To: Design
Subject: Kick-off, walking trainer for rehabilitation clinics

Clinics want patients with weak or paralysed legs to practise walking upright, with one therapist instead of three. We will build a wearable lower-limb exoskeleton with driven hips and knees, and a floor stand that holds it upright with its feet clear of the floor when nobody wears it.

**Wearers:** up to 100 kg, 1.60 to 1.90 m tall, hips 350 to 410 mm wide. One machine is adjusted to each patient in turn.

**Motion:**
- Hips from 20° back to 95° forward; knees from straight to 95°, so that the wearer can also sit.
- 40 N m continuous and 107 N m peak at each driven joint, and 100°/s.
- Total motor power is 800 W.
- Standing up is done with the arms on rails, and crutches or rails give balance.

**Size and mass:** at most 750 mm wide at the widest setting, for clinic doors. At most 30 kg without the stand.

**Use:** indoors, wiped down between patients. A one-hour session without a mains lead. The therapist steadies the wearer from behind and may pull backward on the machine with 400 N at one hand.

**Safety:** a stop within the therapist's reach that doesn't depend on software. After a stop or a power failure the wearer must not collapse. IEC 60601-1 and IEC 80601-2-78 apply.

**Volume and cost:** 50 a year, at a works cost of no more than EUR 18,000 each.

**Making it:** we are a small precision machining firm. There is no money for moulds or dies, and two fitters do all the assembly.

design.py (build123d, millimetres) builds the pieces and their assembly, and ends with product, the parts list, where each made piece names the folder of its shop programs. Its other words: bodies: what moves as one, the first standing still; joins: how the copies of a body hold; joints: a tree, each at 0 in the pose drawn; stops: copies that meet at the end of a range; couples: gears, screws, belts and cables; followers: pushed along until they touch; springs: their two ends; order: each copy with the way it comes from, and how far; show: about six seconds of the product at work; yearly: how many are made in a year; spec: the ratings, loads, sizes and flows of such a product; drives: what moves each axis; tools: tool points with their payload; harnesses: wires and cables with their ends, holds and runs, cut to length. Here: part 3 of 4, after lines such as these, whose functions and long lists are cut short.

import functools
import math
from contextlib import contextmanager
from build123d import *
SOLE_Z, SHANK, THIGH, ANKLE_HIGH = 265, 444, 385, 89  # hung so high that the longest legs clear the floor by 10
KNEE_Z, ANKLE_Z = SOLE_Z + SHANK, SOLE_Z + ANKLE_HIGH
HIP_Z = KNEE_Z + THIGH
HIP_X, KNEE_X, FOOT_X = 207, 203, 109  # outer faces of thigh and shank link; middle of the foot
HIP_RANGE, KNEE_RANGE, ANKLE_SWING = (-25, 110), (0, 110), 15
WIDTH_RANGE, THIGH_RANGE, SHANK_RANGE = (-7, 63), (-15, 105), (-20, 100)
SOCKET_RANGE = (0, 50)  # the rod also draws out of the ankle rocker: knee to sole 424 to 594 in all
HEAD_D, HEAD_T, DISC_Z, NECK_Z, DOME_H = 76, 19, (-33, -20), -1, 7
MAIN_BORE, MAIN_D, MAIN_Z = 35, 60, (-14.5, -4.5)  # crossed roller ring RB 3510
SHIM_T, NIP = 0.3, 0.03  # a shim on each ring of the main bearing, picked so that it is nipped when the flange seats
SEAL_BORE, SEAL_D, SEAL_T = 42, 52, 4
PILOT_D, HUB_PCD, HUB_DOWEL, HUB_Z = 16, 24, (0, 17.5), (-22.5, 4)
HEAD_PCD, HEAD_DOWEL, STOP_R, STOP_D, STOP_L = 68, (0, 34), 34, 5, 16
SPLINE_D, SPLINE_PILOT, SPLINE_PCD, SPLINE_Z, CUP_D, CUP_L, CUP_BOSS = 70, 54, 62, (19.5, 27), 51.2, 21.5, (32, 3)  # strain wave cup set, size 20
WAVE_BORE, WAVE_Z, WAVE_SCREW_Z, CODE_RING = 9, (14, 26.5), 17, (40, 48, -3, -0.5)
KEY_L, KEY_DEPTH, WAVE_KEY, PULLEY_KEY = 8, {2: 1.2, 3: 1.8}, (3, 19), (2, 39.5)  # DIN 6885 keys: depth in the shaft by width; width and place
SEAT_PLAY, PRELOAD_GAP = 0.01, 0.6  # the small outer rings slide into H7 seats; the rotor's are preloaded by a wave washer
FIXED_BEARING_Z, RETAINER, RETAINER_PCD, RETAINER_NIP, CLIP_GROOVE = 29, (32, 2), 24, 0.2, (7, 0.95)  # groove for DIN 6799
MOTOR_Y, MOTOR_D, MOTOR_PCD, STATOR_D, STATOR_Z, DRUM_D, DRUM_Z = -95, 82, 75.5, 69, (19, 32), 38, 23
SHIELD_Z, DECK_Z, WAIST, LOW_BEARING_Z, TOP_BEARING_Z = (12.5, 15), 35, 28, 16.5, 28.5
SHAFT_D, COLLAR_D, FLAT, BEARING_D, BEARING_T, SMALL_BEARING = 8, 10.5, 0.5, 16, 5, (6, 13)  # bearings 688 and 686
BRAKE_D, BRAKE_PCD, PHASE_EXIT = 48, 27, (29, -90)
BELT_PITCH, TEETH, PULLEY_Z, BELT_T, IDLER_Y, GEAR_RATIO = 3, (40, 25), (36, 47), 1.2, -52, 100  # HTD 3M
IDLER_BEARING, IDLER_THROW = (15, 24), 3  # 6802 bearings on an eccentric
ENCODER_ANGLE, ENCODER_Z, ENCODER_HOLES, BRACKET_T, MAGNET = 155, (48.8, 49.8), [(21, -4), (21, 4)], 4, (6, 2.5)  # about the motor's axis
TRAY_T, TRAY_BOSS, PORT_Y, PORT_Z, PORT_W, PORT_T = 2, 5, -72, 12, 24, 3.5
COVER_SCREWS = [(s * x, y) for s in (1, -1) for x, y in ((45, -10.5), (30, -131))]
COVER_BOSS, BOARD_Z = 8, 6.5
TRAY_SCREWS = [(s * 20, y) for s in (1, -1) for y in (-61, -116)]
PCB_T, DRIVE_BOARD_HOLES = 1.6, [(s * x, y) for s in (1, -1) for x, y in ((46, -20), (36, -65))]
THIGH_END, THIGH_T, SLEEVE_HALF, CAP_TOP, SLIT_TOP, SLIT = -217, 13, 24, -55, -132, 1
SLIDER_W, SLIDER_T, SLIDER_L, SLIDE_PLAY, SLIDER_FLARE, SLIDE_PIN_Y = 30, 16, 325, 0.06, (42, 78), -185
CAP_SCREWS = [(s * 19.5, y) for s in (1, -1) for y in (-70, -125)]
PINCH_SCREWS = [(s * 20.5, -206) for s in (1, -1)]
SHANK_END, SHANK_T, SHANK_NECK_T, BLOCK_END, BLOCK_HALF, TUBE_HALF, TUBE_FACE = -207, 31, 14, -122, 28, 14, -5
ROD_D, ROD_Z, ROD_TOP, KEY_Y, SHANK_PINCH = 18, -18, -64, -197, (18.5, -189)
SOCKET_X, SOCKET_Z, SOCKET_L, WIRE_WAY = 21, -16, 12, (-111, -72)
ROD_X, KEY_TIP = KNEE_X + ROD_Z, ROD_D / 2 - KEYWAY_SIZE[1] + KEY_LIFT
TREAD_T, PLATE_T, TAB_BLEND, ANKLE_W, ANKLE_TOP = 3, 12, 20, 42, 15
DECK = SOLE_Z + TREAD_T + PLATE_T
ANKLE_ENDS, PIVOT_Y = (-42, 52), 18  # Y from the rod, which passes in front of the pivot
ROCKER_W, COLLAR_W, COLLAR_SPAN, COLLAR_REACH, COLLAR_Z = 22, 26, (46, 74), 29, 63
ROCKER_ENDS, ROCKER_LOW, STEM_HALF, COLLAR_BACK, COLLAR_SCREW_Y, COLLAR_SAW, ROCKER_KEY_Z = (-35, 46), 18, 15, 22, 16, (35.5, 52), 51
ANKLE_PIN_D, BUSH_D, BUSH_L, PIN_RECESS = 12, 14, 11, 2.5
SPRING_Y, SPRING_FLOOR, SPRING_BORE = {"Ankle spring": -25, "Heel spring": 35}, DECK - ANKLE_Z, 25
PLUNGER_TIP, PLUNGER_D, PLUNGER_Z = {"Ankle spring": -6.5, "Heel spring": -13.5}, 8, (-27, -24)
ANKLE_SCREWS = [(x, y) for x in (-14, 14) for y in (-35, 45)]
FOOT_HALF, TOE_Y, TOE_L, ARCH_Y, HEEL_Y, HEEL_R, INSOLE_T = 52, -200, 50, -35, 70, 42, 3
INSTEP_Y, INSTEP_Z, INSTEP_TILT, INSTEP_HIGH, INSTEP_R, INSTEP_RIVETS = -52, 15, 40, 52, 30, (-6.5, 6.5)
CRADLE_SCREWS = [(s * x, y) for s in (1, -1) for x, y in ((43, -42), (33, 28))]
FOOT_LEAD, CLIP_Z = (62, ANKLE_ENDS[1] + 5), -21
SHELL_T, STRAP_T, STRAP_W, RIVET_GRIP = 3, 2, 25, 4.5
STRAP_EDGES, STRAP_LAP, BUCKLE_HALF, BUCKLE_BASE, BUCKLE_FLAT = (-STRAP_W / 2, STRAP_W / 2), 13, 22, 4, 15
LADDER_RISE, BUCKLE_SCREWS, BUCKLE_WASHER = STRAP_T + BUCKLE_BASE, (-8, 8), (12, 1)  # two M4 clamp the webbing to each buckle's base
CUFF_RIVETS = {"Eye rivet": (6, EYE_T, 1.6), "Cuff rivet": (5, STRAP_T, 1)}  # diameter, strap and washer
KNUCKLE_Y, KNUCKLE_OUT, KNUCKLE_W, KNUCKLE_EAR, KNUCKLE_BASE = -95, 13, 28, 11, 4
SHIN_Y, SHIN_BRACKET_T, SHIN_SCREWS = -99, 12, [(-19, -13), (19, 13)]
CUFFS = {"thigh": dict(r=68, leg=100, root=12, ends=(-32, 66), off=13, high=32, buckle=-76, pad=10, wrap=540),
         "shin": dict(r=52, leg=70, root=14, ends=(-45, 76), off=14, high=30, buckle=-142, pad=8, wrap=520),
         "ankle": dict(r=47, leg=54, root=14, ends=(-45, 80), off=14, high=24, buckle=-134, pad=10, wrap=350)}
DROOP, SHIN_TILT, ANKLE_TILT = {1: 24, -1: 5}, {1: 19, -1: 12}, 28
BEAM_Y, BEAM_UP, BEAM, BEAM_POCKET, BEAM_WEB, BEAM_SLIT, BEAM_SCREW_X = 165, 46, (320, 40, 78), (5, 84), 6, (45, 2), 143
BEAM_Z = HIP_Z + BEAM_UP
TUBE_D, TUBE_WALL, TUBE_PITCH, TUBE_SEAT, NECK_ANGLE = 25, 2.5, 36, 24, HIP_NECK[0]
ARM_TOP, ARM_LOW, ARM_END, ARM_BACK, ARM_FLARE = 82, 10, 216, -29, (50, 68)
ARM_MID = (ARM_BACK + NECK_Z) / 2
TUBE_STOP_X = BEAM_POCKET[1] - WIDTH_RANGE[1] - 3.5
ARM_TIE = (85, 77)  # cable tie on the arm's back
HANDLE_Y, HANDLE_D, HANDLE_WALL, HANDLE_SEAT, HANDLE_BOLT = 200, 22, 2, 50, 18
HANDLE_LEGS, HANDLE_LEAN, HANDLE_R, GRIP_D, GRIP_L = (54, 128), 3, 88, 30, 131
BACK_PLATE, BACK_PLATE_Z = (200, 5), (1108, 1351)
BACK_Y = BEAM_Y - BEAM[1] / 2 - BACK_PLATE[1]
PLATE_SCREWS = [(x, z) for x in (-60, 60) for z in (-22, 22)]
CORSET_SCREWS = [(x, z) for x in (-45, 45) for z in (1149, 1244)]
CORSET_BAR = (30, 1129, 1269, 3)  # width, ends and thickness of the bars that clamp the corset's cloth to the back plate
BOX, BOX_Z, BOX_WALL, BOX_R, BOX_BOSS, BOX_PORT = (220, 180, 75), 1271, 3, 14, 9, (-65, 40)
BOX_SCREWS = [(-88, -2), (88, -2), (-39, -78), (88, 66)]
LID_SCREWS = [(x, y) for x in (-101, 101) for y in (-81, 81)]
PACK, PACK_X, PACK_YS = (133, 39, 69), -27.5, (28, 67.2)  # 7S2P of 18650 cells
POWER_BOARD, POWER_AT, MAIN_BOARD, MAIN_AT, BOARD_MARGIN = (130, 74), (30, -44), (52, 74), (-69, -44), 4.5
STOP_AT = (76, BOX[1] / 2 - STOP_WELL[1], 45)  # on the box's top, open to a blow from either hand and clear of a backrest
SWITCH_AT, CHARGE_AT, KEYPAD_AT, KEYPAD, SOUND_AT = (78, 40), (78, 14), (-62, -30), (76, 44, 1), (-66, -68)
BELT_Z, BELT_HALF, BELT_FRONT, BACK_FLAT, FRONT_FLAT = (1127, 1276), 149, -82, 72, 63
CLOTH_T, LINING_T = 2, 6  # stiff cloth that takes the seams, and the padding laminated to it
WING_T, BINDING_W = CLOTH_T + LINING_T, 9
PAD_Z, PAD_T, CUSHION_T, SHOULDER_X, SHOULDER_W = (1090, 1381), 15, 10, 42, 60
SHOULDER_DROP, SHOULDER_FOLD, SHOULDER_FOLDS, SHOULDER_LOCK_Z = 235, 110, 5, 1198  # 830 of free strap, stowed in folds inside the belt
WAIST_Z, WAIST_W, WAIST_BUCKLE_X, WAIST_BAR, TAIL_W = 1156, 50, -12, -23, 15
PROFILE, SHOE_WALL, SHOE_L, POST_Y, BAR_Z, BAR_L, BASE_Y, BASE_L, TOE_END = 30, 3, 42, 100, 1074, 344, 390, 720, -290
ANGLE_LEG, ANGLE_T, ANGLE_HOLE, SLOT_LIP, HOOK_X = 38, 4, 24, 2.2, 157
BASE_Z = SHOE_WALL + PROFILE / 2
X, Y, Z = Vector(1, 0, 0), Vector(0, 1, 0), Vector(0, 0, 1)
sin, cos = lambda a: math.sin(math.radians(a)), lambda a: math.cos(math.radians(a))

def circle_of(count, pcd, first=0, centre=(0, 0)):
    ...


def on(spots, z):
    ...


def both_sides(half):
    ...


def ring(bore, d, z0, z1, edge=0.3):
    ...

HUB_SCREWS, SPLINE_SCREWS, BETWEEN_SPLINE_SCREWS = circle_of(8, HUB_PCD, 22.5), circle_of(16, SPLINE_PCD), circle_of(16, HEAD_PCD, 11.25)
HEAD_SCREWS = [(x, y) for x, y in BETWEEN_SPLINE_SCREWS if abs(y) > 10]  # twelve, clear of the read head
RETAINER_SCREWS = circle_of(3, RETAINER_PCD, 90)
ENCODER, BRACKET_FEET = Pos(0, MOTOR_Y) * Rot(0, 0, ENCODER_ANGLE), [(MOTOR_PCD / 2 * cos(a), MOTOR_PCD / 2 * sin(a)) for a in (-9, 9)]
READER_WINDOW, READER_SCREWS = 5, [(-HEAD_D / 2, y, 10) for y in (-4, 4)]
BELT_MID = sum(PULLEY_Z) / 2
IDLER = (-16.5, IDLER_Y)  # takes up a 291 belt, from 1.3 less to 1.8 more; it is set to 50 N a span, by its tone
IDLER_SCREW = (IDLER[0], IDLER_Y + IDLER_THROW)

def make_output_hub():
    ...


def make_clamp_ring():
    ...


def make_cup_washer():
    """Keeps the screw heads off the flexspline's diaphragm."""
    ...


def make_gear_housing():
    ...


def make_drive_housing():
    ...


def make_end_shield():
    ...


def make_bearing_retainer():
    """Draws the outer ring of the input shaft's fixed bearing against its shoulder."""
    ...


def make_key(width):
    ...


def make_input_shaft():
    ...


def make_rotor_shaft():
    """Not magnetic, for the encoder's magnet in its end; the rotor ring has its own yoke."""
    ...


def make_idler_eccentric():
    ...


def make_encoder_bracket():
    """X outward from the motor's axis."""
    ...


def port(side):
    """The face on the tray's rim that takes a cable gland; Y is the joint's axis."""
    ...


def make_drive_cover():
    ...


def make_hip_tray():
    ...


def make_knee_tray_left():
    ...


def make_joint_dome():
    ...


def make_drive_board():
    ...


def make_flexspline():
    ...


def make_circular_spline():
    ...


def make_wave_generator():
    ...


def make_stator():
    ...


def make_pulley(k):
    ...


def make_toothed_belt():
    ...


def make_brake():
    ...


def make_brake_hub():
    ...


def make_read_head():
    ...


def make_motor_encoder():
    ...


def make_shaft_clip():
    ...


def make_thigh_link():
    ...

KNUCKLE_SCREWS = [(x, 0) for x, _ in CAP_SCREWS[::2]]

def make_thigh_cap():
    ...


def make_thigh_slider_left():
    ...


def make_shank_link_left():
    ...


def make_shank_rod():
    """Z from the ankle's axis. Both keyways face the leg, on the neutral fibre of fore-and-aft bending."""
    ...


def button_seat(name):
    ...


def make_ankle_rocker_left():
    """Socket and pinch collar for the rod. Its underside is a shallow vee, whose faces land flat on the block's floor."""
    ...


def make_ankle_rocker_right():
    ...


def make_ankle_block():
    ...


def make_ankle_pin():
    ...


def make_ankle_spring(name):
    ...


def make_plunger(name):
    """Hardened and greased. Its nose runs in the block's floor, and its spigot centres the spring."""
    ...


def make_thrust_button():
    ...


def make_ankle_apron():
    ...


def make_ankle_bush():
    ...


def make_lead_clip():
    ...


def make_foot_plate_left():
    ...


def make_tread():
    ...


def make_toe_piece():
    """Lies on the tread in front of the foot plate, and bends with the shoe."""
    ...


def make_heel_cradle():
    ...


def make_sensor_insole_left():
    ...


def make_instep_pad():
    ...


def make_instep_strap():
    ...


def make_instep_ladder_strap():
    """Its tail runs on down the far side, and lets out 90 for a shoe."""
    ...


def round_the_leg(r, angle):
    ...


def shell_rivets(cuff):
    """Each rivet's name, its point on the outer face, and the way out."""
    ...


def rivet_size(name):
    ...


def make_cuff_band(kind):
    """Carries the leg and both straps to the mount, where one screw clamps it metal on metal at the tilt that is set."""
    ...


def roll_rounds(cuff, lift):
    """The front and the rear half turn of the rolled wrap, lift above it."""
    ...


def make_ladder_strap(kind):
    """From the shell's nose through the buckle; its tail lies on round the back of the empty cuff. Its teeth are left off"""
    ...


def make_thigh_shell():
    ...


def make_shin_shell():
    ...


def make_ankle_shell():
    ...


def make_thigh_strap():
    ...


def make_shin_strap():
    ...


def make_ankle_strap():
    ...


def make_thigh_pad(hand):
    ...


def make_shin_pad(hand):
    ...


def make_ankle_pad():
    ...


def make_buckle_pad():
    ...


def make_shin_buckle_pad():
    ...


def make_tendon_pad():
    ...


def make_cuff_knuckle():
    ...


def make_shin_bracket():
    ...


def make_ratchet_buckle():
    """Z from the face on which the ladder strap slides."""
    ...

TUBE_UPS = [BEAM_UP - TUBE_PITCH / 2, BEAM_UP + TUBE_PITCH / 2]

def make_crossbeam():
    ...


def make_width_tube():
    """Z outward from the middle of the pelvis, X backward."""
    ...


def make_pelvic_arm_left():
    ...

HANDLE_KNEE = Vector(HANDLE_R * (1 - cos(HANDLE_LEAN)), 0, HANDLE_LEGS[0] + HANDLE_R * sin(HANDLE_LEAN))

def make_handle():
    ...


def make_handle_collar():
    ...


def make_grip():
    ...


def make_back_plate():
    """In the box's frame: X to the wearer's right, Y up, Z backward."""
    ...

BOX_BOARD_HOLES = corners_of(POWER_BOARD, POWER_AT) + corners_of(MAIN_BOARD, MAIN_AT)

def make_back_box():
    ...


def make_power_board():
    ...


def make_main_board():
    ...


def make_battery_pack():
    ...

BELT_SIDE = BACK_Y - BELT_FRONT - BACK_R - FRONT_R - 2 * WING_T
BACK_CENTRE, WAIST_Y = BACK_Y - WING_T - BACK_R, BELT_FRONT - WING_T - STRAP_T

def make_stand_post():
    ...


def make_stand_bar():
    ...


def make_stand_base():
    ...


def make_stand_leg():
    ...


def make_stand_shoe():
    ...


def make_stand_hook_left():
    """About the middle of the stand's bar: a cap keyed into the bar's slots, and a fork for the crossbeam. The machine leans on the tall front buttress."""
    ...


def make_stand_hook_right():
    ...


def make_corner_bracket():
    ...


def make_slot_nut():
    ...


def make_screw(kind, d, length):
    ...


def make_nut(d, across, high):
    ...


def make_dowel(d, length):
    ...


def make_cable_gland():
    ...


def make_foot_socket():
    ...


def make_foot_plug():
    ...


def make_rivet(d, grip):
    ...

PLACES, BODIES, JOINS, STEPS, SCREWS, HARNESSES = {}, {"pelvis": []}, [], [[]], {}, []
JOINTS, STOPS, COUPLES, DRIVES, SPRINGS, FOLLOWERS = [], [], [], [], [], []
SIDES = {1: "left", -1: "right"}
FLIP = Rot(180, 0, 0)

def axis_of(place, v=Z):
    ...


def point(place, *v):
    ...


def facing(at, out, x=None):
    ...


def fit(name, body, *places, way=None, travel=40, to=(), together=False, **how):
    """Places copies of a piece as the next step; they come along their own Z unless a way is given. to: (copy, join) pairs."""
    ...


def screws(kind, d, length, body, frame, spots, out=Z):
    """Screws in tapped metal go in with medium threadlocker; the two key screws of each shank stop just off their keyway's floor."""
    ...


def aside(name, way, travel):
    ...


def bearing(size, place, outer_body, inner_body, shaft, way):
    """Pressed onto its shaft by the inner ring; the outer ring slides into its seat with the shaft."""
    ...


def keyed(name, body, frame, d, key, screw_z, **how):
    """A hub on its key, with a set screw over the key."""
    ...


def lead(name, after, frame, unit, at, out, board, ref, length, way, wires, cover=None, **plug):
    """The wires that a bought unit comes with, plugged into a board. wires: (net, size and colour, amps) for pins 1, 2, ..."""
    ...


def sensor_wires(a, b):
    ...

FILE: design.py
def build_drive(name, J, link_name, upper, lower, knee):
    """One joint drive on its link: main bearing, strain wave set, belt stage, motor, encoders and board."""
    out, back, M, d = axis_of(J), axis_of(J, -Z), J * Pos(0, MOTOR_Y), {}
    wave, rotor = name + " input", name + " rotor"
    link = d["link"] = fit(link_name, lower, J)
    d["stop"] = fit("Stop pin", lower, J * Pos(0, -STOP_R, -HEAD_T - 4), way=back, to=(link, "press"))
    fit("Dowel 3x8", lower, J * Pos(*HEAD_DOWEL, -4), to=(link, "press"))
    fit("Shaft seal", lower, J, way=back, to=(link, "press"))
    fit("Main bearing outer", lower, J, to=(link, "press"))
    inner = fit("Main bearing inner", upper, J, together=True)
    hub = fit("Output hub", upper, J, way=back, to=(inner, "press"))
    fit("Dowel 3x8", upper, J * Pos(*HUB_DOWEL, DISC_Z[1] - 5), way=back, to=(hub, "press"))
    fit("Inner shim", upper, J)
    fit("Outer shim", lower, J)
    clamp = fit("Clamp ring", upper, J)
    fit("Code ring", upper, J, to=(clamp, "glue"))
    fit("Knee tray " + name.split()[0] if knee else "Hip tray", lower, J)
    screws("Button", 3, 8, lower, J, on(TRAY_SCREWS, TRAY_T))
    for side in (1, -1):
        P = J * port(side).offset(0.2).location
        front = axis_of(P)[1] < 0
        if not (knee and front):
            d["front" if front else "rear"] = (fit("Cable gland", lower, P), side)
            fit("Gland nut", lower, P * Pos(0, 0, -PORT_T - 0.2) * FLIP, travel=10)
    with aside(name + " gear housing", out, 45):
        fit("Gear housing", lower, J)
        reader = fit("Read head", lower, J, way=axis_of(J, -X))  # bedded in silicone, which shuts its window against the grease
        screws("Cap", 2.5, 8, lower, J, [Vector(at) - X * 3 for at in READER_SCREWS], -X)
    screws("Cap", 3, 20, lower, J, on(HEAD_SCREWS, SPLINE_Z[0] - 6))
    cup = fit("Flexspline", upper, J)
    fit("Cup washer", upper, J)
    screws("Cap", 5, 16, upper, J, on(HUB_SCREWS, HUB_Z[1]))
    fit("Circular spline", lower, J)
    board = d["board"] = fit("Drive board", lower, J * Pos(0, 0, BOARD_Z), travel=55)
    screws("Tapping", 3, 8, lower, J, on(DRIVE_BOARD_HOLES, BOARD_Z + PCB_T))
    if knee:
        x = -d["rear"][1] * SOCKET_X
        d["socket at"] = J * facing((x, BLOCK_END + 0.5, SOCKET_Z), -Y)
        d["socket"] = fit("Foot socket", lower, d["socket at"], travel=20)
        lead(name + " foot socket", d["socket"], J, d["socket"], (x, BLOCK_END + 0.5 + SOCKET_L, SOCKET_Z), Y, board, "J7", 105,
             [(x, -92, -14), (x, -78, -4), (x, -76, 7), (x, -64, 11), (x * 0.75, -50, 15), (x * 0.3, -45, 21)], sensor_wires("HEEL", "TOE"))
    with aside(name + " motor", out, 45):
        housing = fit("Drive housing", lower, J)
        with aside(name + " input shaft", back, 45):
            shaft = fit("Input shaft", wave, J)
            bearing(688, J * Pos(0, 0, FIXED_BEARING_Z), lower, wave, shaft, out)
        fit("Bearing retainer", lower, J, way=back)
        screws("Countersunk", 3, 8, lower, J, on(RETAINER_SCREWS, DECK_Z))
        generator = keyed("Wave generator", wave, J, WAVE_BORE, WAVE_KEY, WAVE_SCREW_Z, way=back)
        fit("Shaft clip", wave, J * Pos(0, 0, WAVE_Z[0] - 0.9), way=axis_of(J, -X), travel=15)
        bearing(686, J * Pos(0, 0, HUB_Z[1] - BEARING_T), upper, wave, shaft, back)
        fit("Wave washer", lower, M * Pos(0, 0, TOP_BEARING_Z + BEARING_T), way=back)
        stator = fit("Stator", lower, M, way=back, to=(housing, "glue"))
        with aside(name + " rotor shaft", back, 45):
            drum = fit("Rotor shaft", rotor, M)
            magnets = fit("Rotor", rotor, M, to=(drum, "glue"))
            for z, way in ((TOP_BEARING_Z, out), (LOW_BEARING_Z, back)):
                bearing(688, M * Pos(0, 0, z), lower, rotor, drum, way)
            fit("Encoder magnet", rotor, M * Pos(0, 0, PULLEY_Z[1] - MAGNET[1]), to=(drum, "glue"))
        fit("End shield", lower, M, way=back, travel=25)
        screws("Button", 3, 8, lower, M, on(circle_of(4, MOTOR_PCD, 45), SHIELD_Z[0]), -Z)
        brake = fit("Brake", lower, M, way=back)
        fit("Brake hub", rotor, M, together=True, to=(drum, "glue"))
        screws("Cap", 3, 12, lower, M, on(circle_of(3, BRAKE_PCD, 90), 8.5), -Z)
    screws("Cap", 3, 20, lower, J, on(SPLINE_SCREWS, DECK_Z - 3))
    pulleys = [keyed(kind, body, frame, SHAFT_D, PULLEY_KEY, BELT_MID) for kind, body, frame in (("Large pulley", wave, J), ("Small pulley", rotor, M))]
    fit("End washer", wave, J * Pos(0, 0, PULLEY_Z[1]))
    screws("Button", 3, 8, wave, J, [(0, 0, PULLEY_Z[1] + 1.5)])
    belt = fit("Toothed belt", lower, J, in_place="wound")
    fit("Washer M5", lower, J * Pos(*IDLER_SCREW, DECK_Z))
    with aside(name + " idler", out, 25):
        post = fit("Idler eccentric", lower, J * Pos(*IDLER))
        for k in (1, 0):
            fit("Idler bearing", lower, J * Pos(*IDLER, PULLEY_Z[0] + k * BEARING_T), way=back, to=(post, "press"))
    screws("Button", 5, 20, lower, J, on([IDLER_SCREW], PULLEY_Z[0] + 2 * BEARING_T + 2))  # holds 2 N m; the belt's peak pull gives 0.2
    E = J * ENCODER
    fit("Encoder bracket", lower, E)
    screws("Countersunk", 3, 10, lower, E, on(BRACKET_FEET, DECK_Z + BRACKET_T))
    encoder = fit("Motor encoder", lower, E)
    last = screws("Tapping", 2.2, 6.5, lower, E, on(ENCODER_HOLES, ENCODER_Z[1]))
    lead(name + " phases", last, J, stator, (27.2, PHASE_EXIT[1], STATOR_Z[1] - 0.7), Z, board, "J3", 75, [(29, -81, 45), (33, -64, 47), (36, -49, 41)],
         [(net, "AWG18 silicone " + colour, 8) for net, colour in (("U", "yellow"), ("V", "green"), ("W", "blue"))])
    lead(name + " motor encoder", last, J, encoder, point(ENCODER, 31, 0, ENCODER_Z[0] - 1.2), Vector(axis_of(ENCODER, X)), board, "J5", 65,
         [(-35, -73, 47), (-35, -58, 45), (-36, -44, 34)], sensor_wires("SCK", "IN_DATA"))
    lead(name + " output encoder", last, J, reader, (-39.7, 0, 14), Z, board, "J6", 50, [(-39.6, -9, 24), (-38, -25, 25)], sensor_wires("SCK", "OUT_DATA"))
    way = Vector(-cos(62), sin(62))
    lead(name + " brake", last, J, brake, Vector(0, MOTOR_Y, 9.8) + way * BRAKE_D / 2, way, board, "J4", 50, [(-20, -60, 11.3), (-26, -53, 17), (-33, -52, 22)],
         [("RUN", "AWG26 silicone red", 0.4), ("BRAKE", "AWG26 silicone black", 0.4)])
    swing = KNEE_RANGE if knee else HIP_RANGE
    axis = [1 if knee else -1, 0, 0]
    JOINTS.extend([{"name": name, "type": "hinge", "on": upper, "moves": lower, "at": point(J, 0, 0, -10), "axis": axis, "range": swing},
                   {"name": wave, "type": "hinge", "on": lower, "moves": wave, "at": point(J, 0, 0, 20), "axis": axis},
                   {"name": rotor, "type": "hinge", "on": lower, "moves": rotor, "at": point(M, 0, 0, 25), "axis": axis}])
    COUPLES.extend([{"follows": wave, "drive": name, "ratio": GEAR_RATIO, "between": [generator, cup], "unit": True},
                    {"follows": rotor, "drive": wave, "between": pulleys[::-1], "belt": belt}])
    # 0.45 and 1.1 N m at 3500 rpm, through 160:1 at 65%; the peak is the gear's repeated limit
    DRIVES.append({"joint": name, "by": [stator, magnets], "rated": 47, "peak": 107, "speed": 130, "brake": True})
    return dict(d, frame=J, body=lower, swing=swing, name=name)


def hang_drive(drive, disc, upper):
    J = drive["frame"]
    screws("Cap", 5, 20, upper, J, on(HUB_SCREWS, DISC_Z[0]), -Z)
    fit("Joint dome", upper, J, way=axis_of(J, -Z))
    STOPS.extend({"joint": drive["name"], "at": at, "between": [drive["stop"], disc]} for at in drive["swing"])
    return screws("Countersunk", 3, 25, upper, J, [(0, 0, DISC_Z[0] - DOME_H)], -Z)


def raised(side):
    """The leg is swung clear of the floor before it is lengthened or its foot tilted."""
    return {f"{side} hip": 45}


def slide(name, on_body, moves, at, axis, travel, clamp, stops, **more):
    JOINTS.append({"name": name, "type": "slide", "on": on_body, "moves": moves, "at": at, "axis": axis, "range": travel, "holds_by": clamp, **more})
    STOPS.extend({"joint": name, "at": end, "between": pair} for end, pair in zip(travel, stops))


def build_stand():
    h, body = PROFILE / 2, "pelvis"
    # each bracket: its corner, the way across its width, and the way of its first leg
    corners = [facing((0, POST_Y - h, BASE_Z + h), -X, -Y), *(facing((s * h, BASE_Y - h, BASE_Z), Z * -s, X * s) for s in SIDES),
               *(facing((s * h, POST_Y, BAR_Z - h), Y * s, X * s) for s in SIDES), facing((0, POST_Y + h, BASE_Z + h), X, Y),
               *(facing((s * h, TOE_END, BASE_Z), Z * s, X * s) for s in SIDES)]
    legs = [[C * facing((ANGLE_HOLE, 0, 0), Y, Z), C * facing((0, ANGLE_HOLE, 0), X, Z)] for C in corners]
    nut = lambda k, leg, way, travel: fit("Slot nut", body, legs[k][leg] * Pos(0, 0, -SLOT_LIP), way=tuple(way), travel=travel)
    fit("Stand leg", body, facing((0, TOE_END, BASE_Z), Y, X))
    nut(0, 0, Y, 340), nut(5, 0, Y, 260), nut(1, 1, Y, 45), nut(2, 1, Y, 45), nut(6, 1, -Y, 45), nut(7, 1, -Y, 45)
    bases = {y: fit("Stand base", body, facing((-BASE_L / 2, y, BASE_Z), X, Y), way=(0, end, 0)) for y, end in ((BASE_Y, 1), (TOE_END - h, -1))}
    for k in (1, 6):
        nut(k, 0, X, 340), nut(k + 1, 0, -X, 340)
    fit("Stand post", body, Pos(0, POST_Y, BASE_Z + h))
    nut(0, 1, Z, 1029), nut(5, 1, Z, 1029), nut(3, 1, Z, 45), nut(4, 1, Z, 45)
    fit("Stand bar", body, facing((-BAR_L / 2, POST_Y, BAR_Z), X, Y), way=(0, 0, 1))
    nut(3, 0, X, 160), nut(4, 0, -X, 160)
    for C, pair in zip(corners, legs):
        fit("Corner bracket", body, C, way=axis_of(C, (X + Y).normalized()))
        for frame in pair:
            screws("Button", 6, 12, body, frame, [(0, 0, ANGLE_T)])
    hooks = []
    for s, side in SIDES.items():
        for y, base in bases.items():
            fit("Stand shoe", body, facing((s * (BASE_L / 2 - SHOE_L), y, BASE_Z), X * s, Y), travel=50, to=(base, "glue"))
        hooks += [fit(f"Stand hook {side}", body, Pos(0, POST_Y, BAR_Z), way=(s, 0, 0)), "rests"]
        fit("Washer M8", body, facing((s * (BAR_L / 2 + 4), POST_Y, BAR_Z), X * s))
        screws("Button", 8, 16, body, Pos(), [(s * (BAR_L / 2 + 4 + 1.6), POST_Y, BAR_Z)], X * s)
    return hooks


BACK = facing((0, BACK_Y + BACK_PLATE[1], BOX_Z), Y, -X)
BOARD_LINK = {"VSW": "red", "GND": "black", "CANH": "yellow", "CANL": "green", "ENABLE": "blue", "RUN": "white", "PRECHARGE": "orange", "LEFT_V": "brown", "RIGHT_V": "violet",
              "NTC1": "grey", "NTC2": "pink"}


def build_back(hooks):
    body, B = "pelvis", BACK
    beam = fit("Crossbeam", body, Pos(0, BEAM_Y, BEAM_Z), to=hooks)
    fit("Back plate", body, B * Pos(0, 0, -BACK_PLATE[1]), way=(0, -1, 0))
    screws("Countersunk", 5, 12, body, Pos(0, BACK_Y, BEAM_Z), [(x, 0, z) for x, z in PLATE_SCREWS], -Y)
    box = fit("Back box", body, B)
    screws("Button", 4, 8, body, B, on(BOX_SCREWS, BOX_WALL))
    fit("Insert M3", body, *[B * Pos(*at, BOX[2]) for at in LID_SCREWS], to=(box, "press"))  # knurled and set hot
    power, main = fit("Power board", body, B * Pos(*POWER_AT, BOX_BOSS), travel=80), fit("Main board", body, B * Pos(*MAIN_AT, BOX_BOSS), travel=80)
    screws("Tapping", 3, 8, body, B, on(BOX_BOARD_HOLES, BOX_BOSS + PCB_T))
    glands = {}
    for s in SIDES:
        P = B * facing((-s * BOX[0] / 2, *BOX_PORT), X * -s, Z)
        glands[s] = (fit("Cable gland", body, P), P)
        fit("Gland nut", body, P * Pos(0, 0, -BOX_WALL) * FLIP, travel=10)
    ways = [(95, [(53, 24, 36), (55, 6, 48), (48, -8, 57), (38, -13, 54)]), (125, [(56, 62, 36), (66, 35, 44), (63, 8, 55), (57, -9, 54)])]
    sensor_ways = [(125, [(50, 24, 44), (50, 0, 34), (46, -22, 30), (34, -26, 30)]), (148, [(54, 62, 44), (70, 25, 34), (68, -22, 30), (55, -26, 30)])]
    for k, (y, way, sensor_way) in enumerate(zip(PACK_YS, ways, sensor_ways), 1):
        pack, end = fit("Battery pack", body, B * Pos(PACK_X, y, BOX_WALL), travel=80), PACK_X + PACK[0] / 2
        lead(f"Pack {k}", pack, B, pack, (end, y, 34), X, power, f"J{k}", *way, [("GND", "AWG12 PTFE black", 16), (f"PACK{k}", "AWG12 PTFE red", 16)], keyed=f"label {k}")
        lead(f"Pack {k} thermistor", pack, B, pack, (end, y, 46), X, power, f"J{k + 8}", *sensor_way,
             [(f"NTC{k}", "AWG26 silicone grey", 0.01), ("GND", "AWG26 silicone black", 0.01)], keyed=f"label {k}")
    HARNESSES.append({"name": "Board link", "after": pack, "ends": {"power": {"board": power, "ref": "J5"}, "main": {"board": main, "ref": "J1"}},
                      "runs": [["power", 45, point(B, -39, -36, 34), "main"]],
                      "wires": [[net, f"power.{k}", f"main.{k}", "AWG26 silicone " + colour, 0.2] for k, (net, colour) in enumerate(BOARD_LINK.items(), 1)]})
    return beam, power, main, glands


def close_back(power, main):
    body, B, top = "pelvis", BACK, BOX[2] + BOX_WALL
    S = B * facing(STOP_AT, Y, X)
    stop = fit("Emergency stop button", body, S)
    before = fit("Panel nut M22", body, S * Pos(0, 0, -BOX_WALL) * FLIP, travel=28)
    with aside("lid", (0, 1, 0), 50):
        lid = fit("Box lid", body, B * Pos(0, 0, BOX[2]))
        fit("Pack pad", body, B * Pos(PACK_X, sum(PACK_YS) / 2, BOX[2]) * FLIP, to=(lid, "glue"))
        keypad, parts = fit("Keypad", body, B * Pos(*KEYPAD_AT, top), to=(lid, "glue")), []
        for name, at in (("Power switch", SWITCH_AT), ("Charge socket", CHARGE_AT)):
            parts.append(fit(name, body, B * Pos(*at, top)))
            fit("Panel nut M16", body, B * Pos(*at, BOX[2]) * FLIP)
    screws("Button", 3, 8, body, B, on(LID_SCREWS, top))
    thin = lambda *nets: [(net, "AWG24 silicone " + colour, 1.5) for net, colour in zip(nets, ("red", "orange", "brown", "white"))]
    lead("Stop button", before, B, stop, Vector(STOP_AT) - Y * 30, -Y, power, "J6", 125, [(88, 34, 48), (90, 0, 52), (82, -38, 42)], thin("VSW", "COIL", "VSW", "RUN"))
    lead("Switch", before, B, parts[0], (*SWITCH_AT, top - 20), -Z, power, "J7", 140, [(82, 40, 36), (96, 30, 20), (97, 0, 24), (92, -24, 34)], thin("VCTL", "VSW"))
    lead("Charge", before, B, parts[1], (*CHARGE_AT, top - 20), -Z, power, "J8", 110, [(80, 24, 38), (84, 24, 20), (80, 8, 28), (75, -6, 39)],
         [("CHARGE", "AWG16 silicone red", 7), ("GND", "AWG16 silicone black", 7)])
    lead("Keypad", before, B, keypad, (*KEYPAD_AT, BOX[2] - 2), -Z, main, "J2", 125, [(-62, -42, 58), (-64, -56, 46), (-66, -36, 36), (-62, -17, 32)], sensor_wires("SDA", "SCL"))


def buckle(ladder, body, frame, **how):
    """A ratchet buckle with its ladder strap, screwed to the webbing from below. frame: on the webbing's outer face."""
    fit("Ratchet buckle", body, frame * Pos(0, 0, BUCKLE_BASE), **how)
    strap = fit(ladder[0], body, ladder[1], together=True)
    fit("Buckle washer", body, *[frame * facing((x, 0, -STRAP_T), -Z) for x in BUCKLE_SCREWS], travel=12)
    screws("Button", 4, 6, body, frame, [(x, 0, -STRAP_T - BUCKLE_WASHER[1]) for x in BUCKLE_SCREWS], -Z)
    return strap

def build_foot(s, side):
    upper, shin, foot = (f"{side} {link}" for link in ("shin rod", "ankle socket", "foot"))
    A, P, F = Pos(s * ROD_X, 0, ANKLE_Z), Pos(s * ROD_X, PIVOT_Y, ANKLE_Z), Pos(s * FOOT_X, 0, DECK)
    out, half = X * s, ANKLE_W / 2 - PIN_RECESS
    housing, plungers = fit("Ankle block", foot, A), {}
    for name, y in SPRING_Y.items():
        body = f"{side} {name.lower()} plunger"
        plungers[name] = body, fit(name + " plunger", body, A * Pos(0, y), way=(0, 0, -1), travel=75)
        spring = fit(name, foot, A * Pos(0, y, SPRING_FLOOR), way=(0, 0, -1), travel=55)
        SPRINGS.append({"copy": spring, "from": [foot, point(A, 0, y, SPRING_FLOOR)], "to": [body, point(A, 0, y, PLUNGER_Z[0])]})
    plate = fit(f"Foot plate {side}", foot, F * Pos(0, 0, -PLATE_T), way=(0, 0, -1))
    screws("Countersunk", 5, 25, foot, A, on(ANKLE_SCREWS, DECK - PLATE_T - ANKLE_Z), -Z)
    tread = fit("Tread", foot, Pos(s * FOOT_X, 0, SOLE_Z + TREAD_T / 2) * Rot(0, 90 - 90 * s, 0) * Pos(0, 0, -TREAD_T / 2), way=(0, 0, -1), to=(plate, "glue"))
    fit("Toe piece", foot, F * Pos(0, 0, -PLATE_T), to=(tread, "glue"))
    insole = fit(f"Sensor insole {side}", foot, F, to=(plate, "glue"))
    cradle = fit("Heel cradle", foot, F)
    screws("Countersunk", 3, 10, foot, F, on(CRADLE_SCREWS, INSOLE_T))
    with aside(side + " rocker", (0, 0, 1), 40):
        rocker = fit(f"Ankle rocker {side}", shin, A)
        for k in SIDES:
            fit("Ankle bush", shin, P * facing((k * ROCKER_W / 2, 0, 0), X * k), to=(rocker, "press"))
        buttons = {name: fit("Thrust button", shin, A * facing(button_seat(name), -Z), to=(rocker, "press")) for name in SPRING_Y}
    fit("Ankle pin", foot, P * facing((0, 0, 0), out), travel=50)
    fit("Pin washer", foot, P * facing(out * -half, -out))
    screws("Button", 6, 10, foot, P, [out * (-half - 1.6)], -out)
    fit("Ankle apron", foot, A * Pos(0, 0, ANKLE_TOP), in_place="opened", to=(housing, "glue"))  # stretched over the collar
    clip = fit("Lead clip", foot, A * facing((0, ANKLE_ENDS[1], CLIP_Z), Y, -out))
    screws("Button", 3, 10, foot, A, [(0, ANKLE_ENDS[1] + 4, CLIP_Z)], Y)
    rod = fit("Shank rod", upper, A * facing((0, 0, 0), Z, -out), travel=110)
    key = screws("Set", 4, 16, shin, A, [out * -(KEY_TIP + 16) + Z * ROCKER_KEY_Z], -out)
    screws("Cap", 5, 25, shin, A, [(s * COLLAR_W / 2, COLLAR_SCREW_Y, COLLAR_Z)], out)
    slide(f"{side} shank extension", upper, shin, point(A, 0, 0, COLLAR_Z), [0, 0, -1], SOCKET_RANGE, [rocker, rod], [[rod, key]] * 2, after=raised(side))
    T = F * Pos(0, INSTEP_Y, INSTEP_Z) * Rot(90 + INSTEP_TILT, 0, 0) * Rot(0, 90 - 90 * s, 0)
    with aside(side + " instep", axis_of(T, Y), 40):
        strap = fit("Instep strap", foot, T)
        ladder = buckle(("Instep ladder strap", T), foot, T * facing((0, INSTEP_HIGH + STRAP_T, 0), Y, -X))
        fit("Instep pad", foot, T, way=axis_of(T, -Y), travel=65, to=(strap, "sew"))
    for k, held in zip(SIDES, (strap, ladder)):
        fit("Rivet", foot, *[T * facing((k * (FOOT_HALF + STRAP_T), 0, z), X * k) for z in INSTEP_RIVETS], travel=12, to=(held, "stake", cradle, "stake"))
    JOINTS.append({"name": f"{side} ankle", "type": "hinge", "on": shin, "moves": foot, "at": point(P, 0, 0, 0), "axis": [-1, 0, 0], "range": [-ANKLE_SWING, ANKLE_SWING],
                   "holds_by": "load", "after": raised(side)})
    STOPS.extend({"joint": f"{side} ankle", "at": k * ANKLE_SWING, "between": [housing, rocker]} for k in SIDES)
    for name, (body, plunger) in plungers.items():
        stroke = round(abs(SPRING_Y[name] - PIVOT_Y) * sin(ANKLE_SWING) + 0.5, 1)
        JOINTS.append({"name": body, "type": "slide", "on": foot, "moves": body, "at": point(A, 0, SPRING_Y[name], PLUNGER_Z[1]), "axis": [0, 0, -1], "range": [0, stroke]})
        STOPS.append({"joint": body, "at": 0, "between": [plunger, housing]})
        FOLLOWERS.append({"joint": body, "between": [plunger, buttons[name]], "toward": -1})
    return rod, insole, clip


def port_run(drive, which):
    """The gland on a drive's tray, the power and signal sockets that it leads to, and the way to each."""
    (gland, side), J = drive[which], drive["frame"]
    P = J * port(side).location
    ways = ((85, [(41, -68, 24), (42, -65, 42), (45, -54, 49)]), (100, [(41, -68, 24), (40, -56, 36), (42, -40, 37), (47, -32, 30)]))
    return ({"by": gland, "at": point(P, 0, 0, 10), "along": axis_of(P)}, drive["board"], ("J1", "J8") if side > 0 else ("J2", "J9"),
            [[length, *(point(J, side * x, y, z) for x, y, z in way)] for length, way in ways])


def leg_harness(name, after, a, b, way, feed="", **holds):
    ends, runs, amps = {}, [{"via": ["ga", *way, "gb"], "cover": "braid"}], 16 if feed else 8
    for end, (gland, board, refs, ways) in (("a", a), ("b", b)):
        holds["g" + end] = gland
        for plug, ref, inside in zip((end, end + "s"), refs, ways):
            ends[plug] = {"board": board, "ref": ref, "fitted_in_place": True}
            runs.append(["g" + end, *inside, plug])
    HARNESSES.append({"name": name, "after": after, "ends": ends, "holds": holds, "runs": runs,
                      "wires": [[feed + "+24V", "a.2", "b.2", "AWG12 PTFE brown", amps], ["GND", "a.1", "b.1", "AWG12 PTFE black", amps],
                                ["VSW", "as.1", "bs.1", "AWG26 silicone orange", 0.2], ["RUN", "as.2", "bs.2", "AWG26 silicone white", 0.8 if feed else 0.4]],
                      "cables": [{"kind": "2x0.14 twisted pair robot cable", "d": 2.4, "from": "as", "to": "bs", "cores": [["CANH", "3", "3", "yellow", 0.05], ["CANL", "4", "4", "green", 0.05]]}]})


def build_leg(s, side, beam, power, box_gland):
    H, K, out = facing((s * HIP_X, 0, HIP_Z), X * s, Y * s), facing((s * KNEE_X, 0, KNEE_Z), X * s, Y * s), (s, 0, 0)
    pelvic, thigh, slider_body, shank = (f"{side} {link}" for link in ("pelvic arm", "thigh", "thigh slider", "shank"))
    with aside(side + " arm", out, 160):
        arm = fit(f"Pelvic arm {side}", pelvic, H)
        tube = fit("Width tube", pelvic, *[facing((0, BEAM_Y, HIP_Z + up), X * s, Y) for up in TUBE_UPS], way=(-s, 0, 0), to=(arm, "glue"))
        fit("Dowel 6x70", pelvic, Pos(s * (HIP_X + ARM_MID), BEAM_Y, BEAM_Z - 35), travel=80, to=(arm, "press"))
        G = facing((s * (HIP_X + ARM_MID), HANDLE_Y, HIP_Z + ARM_TOP - HANDLE_SEAT), Z, X * s)
        fit("Handle collar", pelvic, G * Pos(0, 0, HANDLE_SEAT), to=(arm, "glue"))
        handle = fit("Handle", pelvic, G, travel=60)
        screws("Button", 5, 35, pelvic, G, [(NECK_Z - ARM_MID, 0, HANDLE_BOLT)], X)
        fit("Lock nut M5", pelvic, G * facing((ARM_BACK - ARM_MID, 0, HANDLE_BOLT), -X))
        fit("Grip", pelvic, G * Pos(HANDLE_KNEE) * Rot(0, HANDLE_LEAN, 0), travel=145, to=(handle, "glue"))
    stop = screws("Cap", 4, 25, pelvic, Pos(), [(s * TUBE_STOP_X, BEAM_Y + TUBE_D / 2, HIP_Z + up) for up in TUBE_UPS], Y)
    screws("Cap", 6, 35, "pelvis", Pos(), [(s * BEAM_SCREW_X, BEAM_Y + BEAM[1] / 2, BEAM_Z)], Y)
    slide(f"{side} width", "pelvis", pelvic, [s * BEAM_SCREW_X, BEAM_Y, HIP_Z + TUBE_UPS[0]], out, WIDTH_RANGE, [beam, tube], [[tube, beam], [stop, beam]])

    with aside(side + " hip drive", out, 40):
        hip = build_drive(f"{side} hip", H, "Thigh link", pelvic, thigh, False)
        pin = fit("Dowel 6x10", thigh, H * Pos(0, SLIDE_PIN_Y, -10), to=(hip["link"], "press"))
    hang_drive(hip, arm, pelvic)
    slider = fit(f"Thigh slider {side}", slider_body, K, way=(-s, 0, 0))
    cap = fit("Thigh cap", thigh, H, way=(-s, 0, 0))
    screws("Cap", 4, 20, thigh, H, on(CAP_SCREWS, 4.5 - 2 * THIGH_T), -Z)
    screws("Cap", 5, 25, thigh, H, on(PINCH_SCREWS, 0))
    slide(f"{side} thigh length", thigh, slider_body, point(H, 0, SLIDE_PIN_Y, -THIGH_T), [0, 0, -1], THIGH_RANGE, [cap, slider], [[slider, pin]] * 2, after=raised(side))

    with aside(side + " knee drive", out, 40):
        knee = build_drive(f"{side} knee", K, f"Shank link {side}", slider_body, shank, True)
        at = len(JOINTS)
        with aside(side + " foot and rod", (0, 0, -1), 155):
            rod, insole, clip = build_foot(s, side)
        key = screws("Set", 4, 6, shank, K, [(0, KEY_Y, ROD_Z - KEY_TIP - 6)], -Z)
        screws("Cap", 5, 25, shank, K, [(s * SHANK_PINCH[0], SHANK_PINCH[1], TUBE_FACE)])
        slide(f"{side} shank length", shank, f"{side} shin rod", point(K, 0, KEY_Y, ROD_Z), [0, 0, -1], SHANK_RANGE, [knee["link"], rod], [[rod, key]] * 2, after=raised(side))
        JOINTS.insert(at, JOINTS.pop())
    hang_drive(knee, slider, slider_body)
    plug = fit("Foot plug", shank, knee["socket at"], travel=12, to=(knee["socket"], "press"))  # push-pull latch

    gland, P = box_gland
    ways = [(120, [(-70, -68, 48), (-30, -69, 56)]), (115, [(-70, -62, 42), (-26, -56, 36)])] if s > 0 else [(60, [(88, -67, 52)]), (62, [(82, -62, 42), (75, -56, 32)])]
    box_end = ({"by": gland, "at": point(P, 0, 0, 10), "along": axis_of(P)}, power, ("J3", "J11") if s > 0 else ("J4", "J12"),
               [[length, *(point(BACK, *p) for p in way)] for length, way in ways])
    tie = {"tie": arm, "at": [s * (HIP_X - 4), ARM_TIE[0], HIP_Z + ARM_TIE[1]], "along": [s * sin(25), -cos(25), 0]}
    leg_harness(f"{side} hip bus", plug, box_end, port_run(hip, "front"),
                [195, [s * 165, 180, 1224], [s * 185, 150, 1209], "tie", 290, [s * 238, 0, 1174], [s * 240, -80, 1134], [s * 230, -120, 1064]], side.upper() + ">", tie=tie)
    leg_harness(f"{side} knee bus", plug, port_run(hip, "rear"), port_run(knee, "rear"), [580, [s * 212, 170, 974], [s * 206, 220, 819], [s * 210, 170, 659]])
    tail = [s * (FOOT_X + FOOT_LEAD[0]), FOOT_LEAD[1]]
    HARNESSES.append({"name": f"{side} foot lead", "after": plug,
                      "ends": {"plug": {"on": knee["socket"], "drawn": plug, "by": "push-pull 4", "at": point(knee["socket at"], 0, 0, 22), "out": [0, 0, -1]},
                               "sole": {"on": insole, "by": "lead", "at": [*tail, DECK + 9], "out": [0, 0, 1]}},
                      "holds": {"clip": {"by": clip, "at": [*tail, ANKLE_Z + CLIP_Z], "along": [0, 0, 1]}},
                      "runs": [["plug", 400, [s * 170, -22, 514], [s * 125, 25, 481], [s * 115, 100, 469], [s * 150, 125, 449], [s * 170, 65, 409], "clip"], ["clip", 45, "sole"]],
                      "cables": [{"kind": "4x0.08 robot cable", "d": 3.2, "from": "plug", "to": "sole",
                                  "cores": [[net, str(k + 1), str(k + 1), size.split()[-1], amps] for k, (net, size, amps) in enumerate(sensor_wires("HEEL", "TOE"))]}]})
    for drive in (hip, knee):
        J = drive["frame"]
        with aside(drive["name"] + " cover", out, 70):
            cover = fit("Drive cover", drive["body"], J)
            fit("Insert M3", drive["body"], *[J * Pos(*at, TRAY_BOSS) * FLIP for at in COVER_SCREWS], travel=15, to=(cover, "press"))  # knurled and set hot
        screws("Countersunk", 3, 10, drive["body"], J, on(COVER_SCREWS, 0), -Z)

    N = H * facing((0, KNUCKLE_Y, -2 * THIGH_T), -Z, X * -s)
    fit("Cuff knuckle", thigh, N)
    screws("Countersunk", 4, 12, thigh, N, on(KNUCKLE_SCREWS, KNUCKLE_BASE))
    build_cuff("thigh", s, thigh, Pos(*point(N, 0, 0, KNUCKLE_OUT)) * Rot(0, -s * DROOP[s], 0))
    fork = KNUCKLE_W / 2 + KNUCKLE_EAR
    for k in SIDES:
        fit("Washer M5", thigh, N * facing((k * fork, 0, KNUCKLE_OUT), X * k))
    screws("Cap", 5, 60, thigh, N, [(fork + 1, 0, KNUCKLE_OUT)], X)
    fit("Lock nut M5", thigh, N * facing((-fork - 1, 0, KNUCKLE_OUT), -X))
    S = K * facing((0, SHIN_Y, -SHANK_T), -Z, X)
    fit("Shin bracket", shank, S)
    screws("Cap", 4, 12, shank, S, on(both_sides(SHIN_SCREWS), SHIN_BRACKET_T - 5))
    build_cuff("shin", s, shank, Pos(*point(S, 0, 0, SHIN_BRACKET_T)) * Rot(SHIN_TILT[s], 0, 0))
    build_cuff("ankle", s, f"{side} ankle socket", Pos(s * (ROD_X - COLLAR_REACH), 0, ANKLE_Z + COLLAR_Z) * Rot(ANKLE_TILT, 0, 0))


def build_cuff(kind, s, body, mount):
    cuff, name = CUFFS[kind], kind.capitalize()
    C = mount * facing((-s * (cuff["r"] + cuff["off"]), 0, 0), Z * -s, X * -s)
    (front, r), (rear, _) = roll_rounds(cuff, SHELL_T + STRAP_T)
    with aside(f"{SIDES[s]} {kind} cuff", (-s, 0, 0), 15):
        strap, way = fit(name + " strap", body, C), round_the_leg(1, cuff["buckle"])
        buckle((name + " ladder strap", C), body, C * facing(front + way * r, way, round_the_leg(1, cuff["buckle"] + 90)), way=axis_of(C), travel=60)
        if kind != "ankle":
            fit("Buckle pad" if kind == "thigh" else "Shin buckle pad", body, C * Pos(front), way=axis_of(C, -way), travel=12, to=(strap, "sew"))
        if kind == "thigh":
            shell = fit("Thigh shell", body, C, travel=60)
        else:
            with aside(f"{SIDES[s]} {kind} band", axis_of(C), 60):
                band = fit(name + " band", body, C)
                shell = fit(name + " shell", body, C, way=axis_of(C, X), to=(band, "glue"))
        for rivet, spot, way in shell_rivets(cuff):
            d, lap, washer = CUFF_RIVETS[rivet]
            fit(f"Washer M{d}", body, C * facing(spot + way * lap, way), travel=12)
            fit(rivet, body, C * facing(spot + way * (lap + washer), way), travel=16)
    if kind != "thigh":
        screws("Countersunk", 8, 25, body, C, [(-cuff["r"], 0, 0)], X)
    pad = fit(f"{name} pad" + f" {SIDES[s]}" * (kind != "ankle"), body, C, in_place="wound", to=(shell, "glue"))  # hook-and-loop tape
    if kind == "ankle":
        fit("Tendon pad", body, C * Pos(rear), way=axis_of(mount), travel=65, to=(pad, "sew"))


def build_corset():
    body, front, up = "pelvis", BACK_Y - 2 * CLOTH_T, dict(way=(0, 0, 1), travel=320)
    with aside("corset", (0, -1, 0), 25):
        inner = fit("Corset inner wing", body, Pos())
        outer = fit("Corset outer wing", body, Pos(), to=(inner, "sew"), **up)
        panel = fit("Back panel", body, Pos(), to=(inner, "sew", outer, "sew"), **up)
        fit("Inner wing lining", body, Pos(), to=(inner, "glue"), **up)
        fit("Outer wing lining", body, Pos(), to=(outer, "glue"), **up)
        fit("Corset bar", body, *[facing((x, front, CORSET_BAR[1]), -Y, X) for x, _ in CORSET_SCREWS[::2]])
        pad = fit("Back pad", body, Pos(), to=(panel, "glue"), **up)
        fit("Back binding", body, Pos(), to=(pad, "sew"), **up)
        fit("Shoulder strap", body, *[facing((s * SHOULDER_X, 0, 0), X, Y) for s in SIDES], to=(panel, "sew"), **up)
        left = fit("Waist strap left", body, Pos(0, 0, WAIST_Z), to=(outer, "sew"), **up)
        for s, wing in zip(SIDES, (outer, inner)):
            fit("Shoulder lock", body, facing((s * BELT_HALF, BACK_CENTRE - BELT_SIDE / 2, SHOULDER_LOCK_Z), X * s, Y), to=(wing, "sew"))
        fit("Wing binding", body, Pos(), to=(outer, "sew"), **up)
        fit("Pull tab", body, facing((51, BELT_FRONT - WING_T, BELT_Z[1] - 21), X, Y), way=(0, -1, 0), to=(outer, "sew"))
        W = facing((WAIST_BUCKLE_X, WAIST_Y, WAIST_Z), -Y, X)
        fit("Waist buckle", body, W, to=(left, "sew"))  # both halves are one solid
        right = fit("Waist strap right", body, Pos(0, 0, WAIST_Z) * Rot(0, 180, 0), in_place="threaded", to=(inner, "sew"))
        fit("Strap tip", body, W * Pos(12, -28, -2 * STRAP_T - WING_T - CLOTH_T), way=(0, 1, 0), to=(inner, "sew"))
        fit("Strap tail", body, W * Pos(-52, 16, 3 * STRAP_T), to=(right, "sew"))
    screws("Button", 5, 12, body, Pos(), [(x, front - CORSET_BAR[3], z) for x, z in CORSET_SCREWS], -Y)
    fit("Back cushion", body, Pos(), way=(0, 0, -1), travel=200, to=(pad, "glue"))  # hook-and-loop tape, tucked under the straps


BEAM_COPY, POWER_COPY, MAIN_COPY, BOX_GLANDS = build_back(build_stand())
for hand, word in SIDES.items():
    build_leg(hand, word, BEAM_COPY, POWER_COPY, BOX_GLANDS[hand])
close_back(POWER_COPY, MAIN_COPY)
build_corset()


def copies(name, shape):
    return [place * shape for place in PLACES[name]]


if __name__ == "__main__":
    assembly = Compound(children=[
        *copies("Stand leg", make_stand_leg()),  # Stand leg
        *copies("Slot nut", make_slot_nut()),  # Slot nut
        *copies("Stand base", make_stand_base()),  # Stand base
        *copies("Stand post", make_stand_post()),  # Stand post
        *copies("Stand bar", make_stand_bar()),  # Stand bar
        *copies("Corner bracket", make_corner_bracket()),  # Corner bracket
        *copies("Button screw M6x12", make_screw("Button", 6, 12)),  # Button screw M6x12
        *copies("Stand shoe", make_stand_shoe()),  # Stand shoe
        *copies("Stand hook left", make_stand_hook_left()),  # Stand hook left
        *copies("Washer M8", ring(8.4, 16, 0, 1.6, 0)),  # Washer M8
        *copies("Button screw M8x16", make_screw("Button", 8, 16)),  # Button screw M8x16
        *copies("Stand hook right", make_stand_hook_right()),  # Stand hook right
        *copies("Crossbeam", make_crossbeam()),  # Crossbeam
        *copies("Back plate", make_back_plate()),  # Back plate
        *copies("Countersunk screw M5x12", make_screw("Countersunk", 5, 12)),  # Countersunk screw M5x12
        *copies("Back box", make_back_box()),  # Back box
        *copies("Button screw M4x8", make_screw("Button", 4, 8)),  # Button screw M4x8
        *copies("Insert M3", ring(3, 4, -5, 0, 0)),  # Insert M3
        *copies("Power board", make_power_board()),  # Power board
        *copies("Main board", make_main_board()),  # Main board
        *copies("Tapping screw 3x8", make_screw("Tapping", 3, 8)),  # Tapping screw 3x8
        *copies("Cable gland", make_cable_gland()),  # Cable gland
        *copies("Gland nut", make_nut(12, 15, 4)),  # Gland nut
        *copies("Battery pack", make_battery_pack()),  # Battery pack
        *copies("Pelvic arm left", make_pelvic_arm_left()),  # Pelvic arm left
        *copies("Width tube", make_width_tube()),  # Width tube
        *copies("Dowel 6x70", make_dowel(6, 70)),  # Dowel 6x70
        *copies("Handle", make_handle()),  # Handle
        *copies("Button screw M5x35", make_screw("Button", 5, 35)),  # Button screw M5x35
        *copies("Lock nut M5", make_nut(5, 8, 6.2)),  # Lock nut M5
        *copies("Handle collar", make_handle_collar()),  # Handle collar
        *copies("Grip", make_grip()),  # Grip
        *copies("Cap screw M4x25", make_screw("Cap", 4, 25)),  # Cap screw M4x25
        *copies("Cap screw M6x35", make_screw("Cap", 6, 35)),  # Cap screw M6x35
        *copies("Thigh link", make_thigh_link()),  # Thigh link
        *copies("Stop pin", make_dowel(STOP_D, STOP_L)),  # Stop pin
        *copies("Dowel 3x8", make_dowel(3, 8)),  # Dowel 3x8
        *copies("Shaft seal", ring(SEAL_BORE, SEAL_D, -HEAD_T, SEAL_T - HEAD_T)),  # Shaft seal
        *copies("Main bearing outer", ring(47.6, MAIN_D, *MAIN_Z)),  # Main bearing outer
        *copies("Main bearing inner", ring(MAIN_BORE, 47.5, *MAIN_Z)),  # Main bearing inner
        *copies("Output hub", make_output_hub()),  # Output hub
        *copies("Inner shim", ring(MAIN_BORE + 0.1, 45, MAIN_Z[1], MAIN_Z[1] + SHIM_T, 0)),  # Inner shim
        *copies("Outer shim", ring(SPLINE_PILOT, MAIN_D - 0.1, MAIN_Z[1], MAIN_Z[1] + SHIM_T, 0)),  # Outer shim
        *copies("Clamp ring", make_clamp_ring()),  # Clamp ring
        *copies("Cup washer", make_cup_washer()),  # Cup washer
        *copies("Code ring", ring(*CODE_RING)),  # Code ring
        *copies("Hip tray", make_hip_tray()),  # Hip tray
        *copies("Button screw M3x8", make_screw("Button", 3, 8)),  # Button screw M3x8
        *copies("Gear housing", make_gear_housing()),  # Gear housing
        *copies("Read head", make_read_head()),  # Read head
        *copies("Cap screw M2.5x8", make_screw("Cap", 2.5, 8)),  # Cap screw M2.5x8
        *copies("Cap screw M3x20", make_screw("Cap", 3, 20)),  # Cap screw M3x20
        *copies("Flexspline", make_flexspline()),  # Flexspline
        *copies("Cap screw M5x16", make_screw("Cap", 5, 16)),  # Cap screw M5x16
        *copies("Bearing 686 outer", ring(8.6, 13, 0, BEARING_T)),  # Bearing 686 outer
        *copies("Bearing 686 inner", ring(6, 8.2, 0, BEARING_T)),  # Bearing 686 inner
        *copies("Circular spline", make_circular_spline()),  # Circular spline
        *copies("Input shaft", make_input_shaft()),  # Input shaft
        *copies("Wave generator", make_wave_generator()),  # Wave generator
        *copies("Key 3x3x8", make_key(3)),  # Key 3x3x8
        *copies("Key 2x2x8", make_key(2)),  # Key 2x2x8
        *copies("Set screw M3x4", make_screw("Set", 3, 4)),  # Set screw M3x4
        *copies("Wave washer", ring(12.5, BEARING_D - 0.2, 0, PRELOAD_GAP, 0)),  # Wave washer
        *copies("Encoder magnet", make_dowel(*MAGNET)),  # Encoder magnet
        *copies("Drive board", make_drive_board()),  # Drive board
        *copies("Drive housing", make_drive_housing()),  # Drive housing
        *copies("Bearing 688 outer", ring(11, 16, 0, BEARING_T)),  # Bearing 688 outer
        *copies("Bearing 688 inner", ring(8, 10.6, 0, BEARING_T)),  # Bearing 688 inner
        *copies("Stator", make_stator()),  # Stator
        *copies("Rotor shaft", make_rotor_shaft()),  # Rotor shaft
        *copies("Rotor", ring(DRUM_D, 44, DRUM_Z, DRUM_Z + 6)),  # Rotor
        *copies("End shield", make_end_shield()),  # End shield
        *copies("Large pulley", make_pulley(0)),  # Large pulley
        *copies("Small pulley", make_pulley(1)),  # Small pulley
        *copies("Toothed belt", make_toothed_belt()),  # Toothed belt
        *copies("Washer M5", ring(5.3, 10, 0, 1, 0)),  # Washer M5
        *copies("Idler eccentric", make_idler_eccentric()),  # Idler eccentric
        *copies("Idler bearing", ring(*IDLER_BEARING, 0, BEARING_T)),  # Idler bearing
        *copies("Button screw M5x20", make_screw("Button", 5, 20)),  # Button screw M5x20
        *copies("Encoder bracket", make_encoder_bracket()),  # Encoder bracket
        *copies("Motor encoder", make_motor_encoder()),  # Motor encoder
        *copies("Bearing retainer", make_bearing_retainer()),  # Bearing retainer
        *copies("Countersunk screw M3x8", make_screw("Countersunk", 3, 8)),  # Countersunk screw M3x8
        *copies("Shaft clip", make_shaft_clip()),  # Shaft clip
        *copies("End washer", ring(3.2, 12, 0, 1.5, 0)),  # End washer
        *copies("Cap screw M5x20", make_screw("Cap", 5, 20)),  # Cap screw M5x20
        *copies("Tapping screw 2.2x6.5", make_screw("Tapping", 2.2, 6.5)),  # Tapping screw 2.2x6.5
        *copies("Dowel 6x10", make_dowel(6, 10)),  # Dowel 6x10
        *copies("Joint dome", make_joint_dome()),  # Joint dome
        *copies("Countersunk screw M3x25", make_screw("Countersunk", 3, 25)),  # Countersunk screw M3x25
        *copies("Thigh slider left", make_thigh_slider_left()),  # Thigh slider left
        *copies("Thigh cap", make_thigh_cap()),  # Thigh cap
        *copies("Cap screw M4x20", make_screw("Cap", 4, 20)),  # Cap screw M4x20
        *copies("Cap screw M5x25", make_screw("Cap", 5, 25)),  # Cap screw M5x25
        *copies("Shank link left", make_shank_link_left()),  # Shank link left
        *copies("Knee tray left", make_knee_tray_left()),  # Knee tray left
        *copies("Foot socket", make_foot_socket()),  # Foot socket
        *copies("Brake", make_brake()),  # Brake
        *copies("Brake hub", make_brake_hub()),  # Brake hub
        *copies("Cap screw M3x12", make_screw("Cap", 3, 12)),  # Cap screw M3x12
        *copies("Foot plate left", make_foot_plate_left()),  # Foot plate left
        *copies("Ankle block", make_ankle_block()),  # Ankle block
        *copies("Countersunk screw M5x25", make_screw("Countersunk", 5, 25)),  # Countersunk screw M5x25
        *copies("Tread", make_tread()),  # Tread
        *copies("Toe piece", make_toe_piece()),  # Toe piece
        *copies("Sensor insole left", make_sensor_insole_left()),  # Sensor insole left
        *copies("Heel cradle", make_heel_cradle()),  # Heel cradle
        *copies("Button screw M3x10", make_screw("Button", 3, 10)),  # Button screw M3x10
        *copies("Ankle spring", make_ankle_spring("Ankle spring")),  # Ankle spring
        *copies("Heel spring", make_ankle_spring("Heel spring")),  # Heel spring
        *copies("Ankle spring plunger", make_plunger("Ankle spring")),  # Ankle spring plunger
        *copies("Heel spring plunger", make_plunger("Heel spring")),  # Heel spring plunger
        *copies("Thrust button", make_thrust_button()),  # Thrust button
        *copies("Ankle rocker left", make_ankle_rocker_left()),  # Ankle rocker left
        *copies("Ankle rocker right", make_ankle_rocker_right()),  # Ankle rocker right
        *copies("Ankle bush", make_ankle_bush()),  # Ankle bush
        *copies("Ankle pin", make_ankle_pin()),  # Ankle pin
        *copies("Pin washer", ring(6.4, 17, 0, 1.6, 0)),  # Pin washer
        *copies("Button screw M6x10", make_screw("Button", 6, 10)),  # Button screw M6x10
        *copies("Ankle apron", make_ankle_apron()),  # Ankle apron
        *copies("Lead clip", make_lead_clip()),  # Lead clip
        *copies("Shank rod", make_shank_rod()),  # Shank rod
        *copies("Set screw M4x16", make_screw("Set", 4, 16)),  # Set screw M4x16
        *copies("Instep strap", make_instep_strap()),  # Instep strap
        *copies("Instep pad", make_instep_pad()),  # Instep pad
        *copies("Ratchet buckle", make_ratchet_buckle()),  # Ratchet buckle
        *copies("Instep ladder strap", make_instep_ladder_strap()),  # Instep ladder strap
        *copies("Rivet", make_rivet(4, RIVET_GRIP)),  # Rivet
        *copies("Cuff rivet", make_rivet(*rivet_size("Cuff rivet"))),  # Cuff rivet
        *copies("Eye rivet", make_rivet(*rivet_size("Eye rivet"))),  # Eye rivet
        *copies("Washer M6", ring(6.4, 12, 0, 1.6, 0)),  # Washer M6
        *copies("Buckle washer", ring(4.3, BUCKLE_WASHER[0], 0, BUCKLE_WASHER[1], 0)),  # Buckle washer
        *copies("Button screw M4x6", make_screw("Button", 4, 6)),  # Button screw M4x6
        *copies("Set screw M4x6", make_screw("Set", 4, 6)),  # Set screw M4x6
        *copies("Foot plug", make_foot_plug()),  # Foot plug
        *copies("Drive cover", make_drive_cover()),  # Drive cover
        *copies("Countersunk screw M3x10", make_screw("Countersunk", 3, 10)),  # Countersunk screw M3x10
        *copies("Cuff knuckle", make_cuff_knuckle()),  # Cuff knuckle
        *copies("Countersunk screw M4x12", make_screw("Countersunk", 4, 12)),  # Countersunk screw M4x12
        *copies("Thigh shell", make_thigh_shell()),  # Thigh shell
        *copies("Thigh strap", make_thigh_strap()),  # Thigh strap
        *copies("Shin buckle pad", make_shin_buckle_pad()),  # Shin buckle pad
        *copies("Buckle pad", make_buckle_pad()),  # Buckle pad
        *copies("Thigh ladder strap", make_ladder_strap("thigh")),  # Thigh ladder strap
        *copies("Thigh pad left", make_thigh_pad(1)),  # Thigh pad left
        *copies("Thigh pad right", make_thigh_pad(-1)),  # Thigh pad right
        *copies("Cap screw M5x60", make_screw("Cap", 5, 60)),  # Cap screw M5x60
        *copies("Shin bracket", make_shin_bracket()),  # Shin bracket
        *copies("Cap screw M4x12", make_screw("Cap", 4, 12)),  # Cap screw M4x12
        *copies("Shin shell", make_shin_shell()),  # Shin shell
        *copies("Shin strap", make_shin_strap()),  # Shin strap
        *copies("Shin ladder strap", make_ladder_strap("shin")),  # Shin ladder strap
        *copies("Shin band", make_cuff_band("shin")),  # Shin band
        *copies("Ankle band", make_cuff_band("ankle")),  # Ankle band
        *copies("Countersunk screw M8x25", make_screw("Countersunk", 8, 25)),  # Countersunk screw M8x25
        *copies("Shin pad left", make_shin_pad(1)),  # Shin pad left
        *copies("Shin pad right", make_shin_pad(-1)),  # Shin pad right
        *copies("Ankle shell", make_ankle_shell()),  # Ankle shell
        *copies("Ankle strap", make_ankle_strap()),  # Ankle strap
        *copies("Ankle ladder strap", make_ladder_strap("ankle")),  # Ankle ladder strap
        *copies("Ankle pad", make_ankle_pad()),  # Ankle pad
        *copies("Tendon pad", make_tendon_pad()),  # Tendon pad
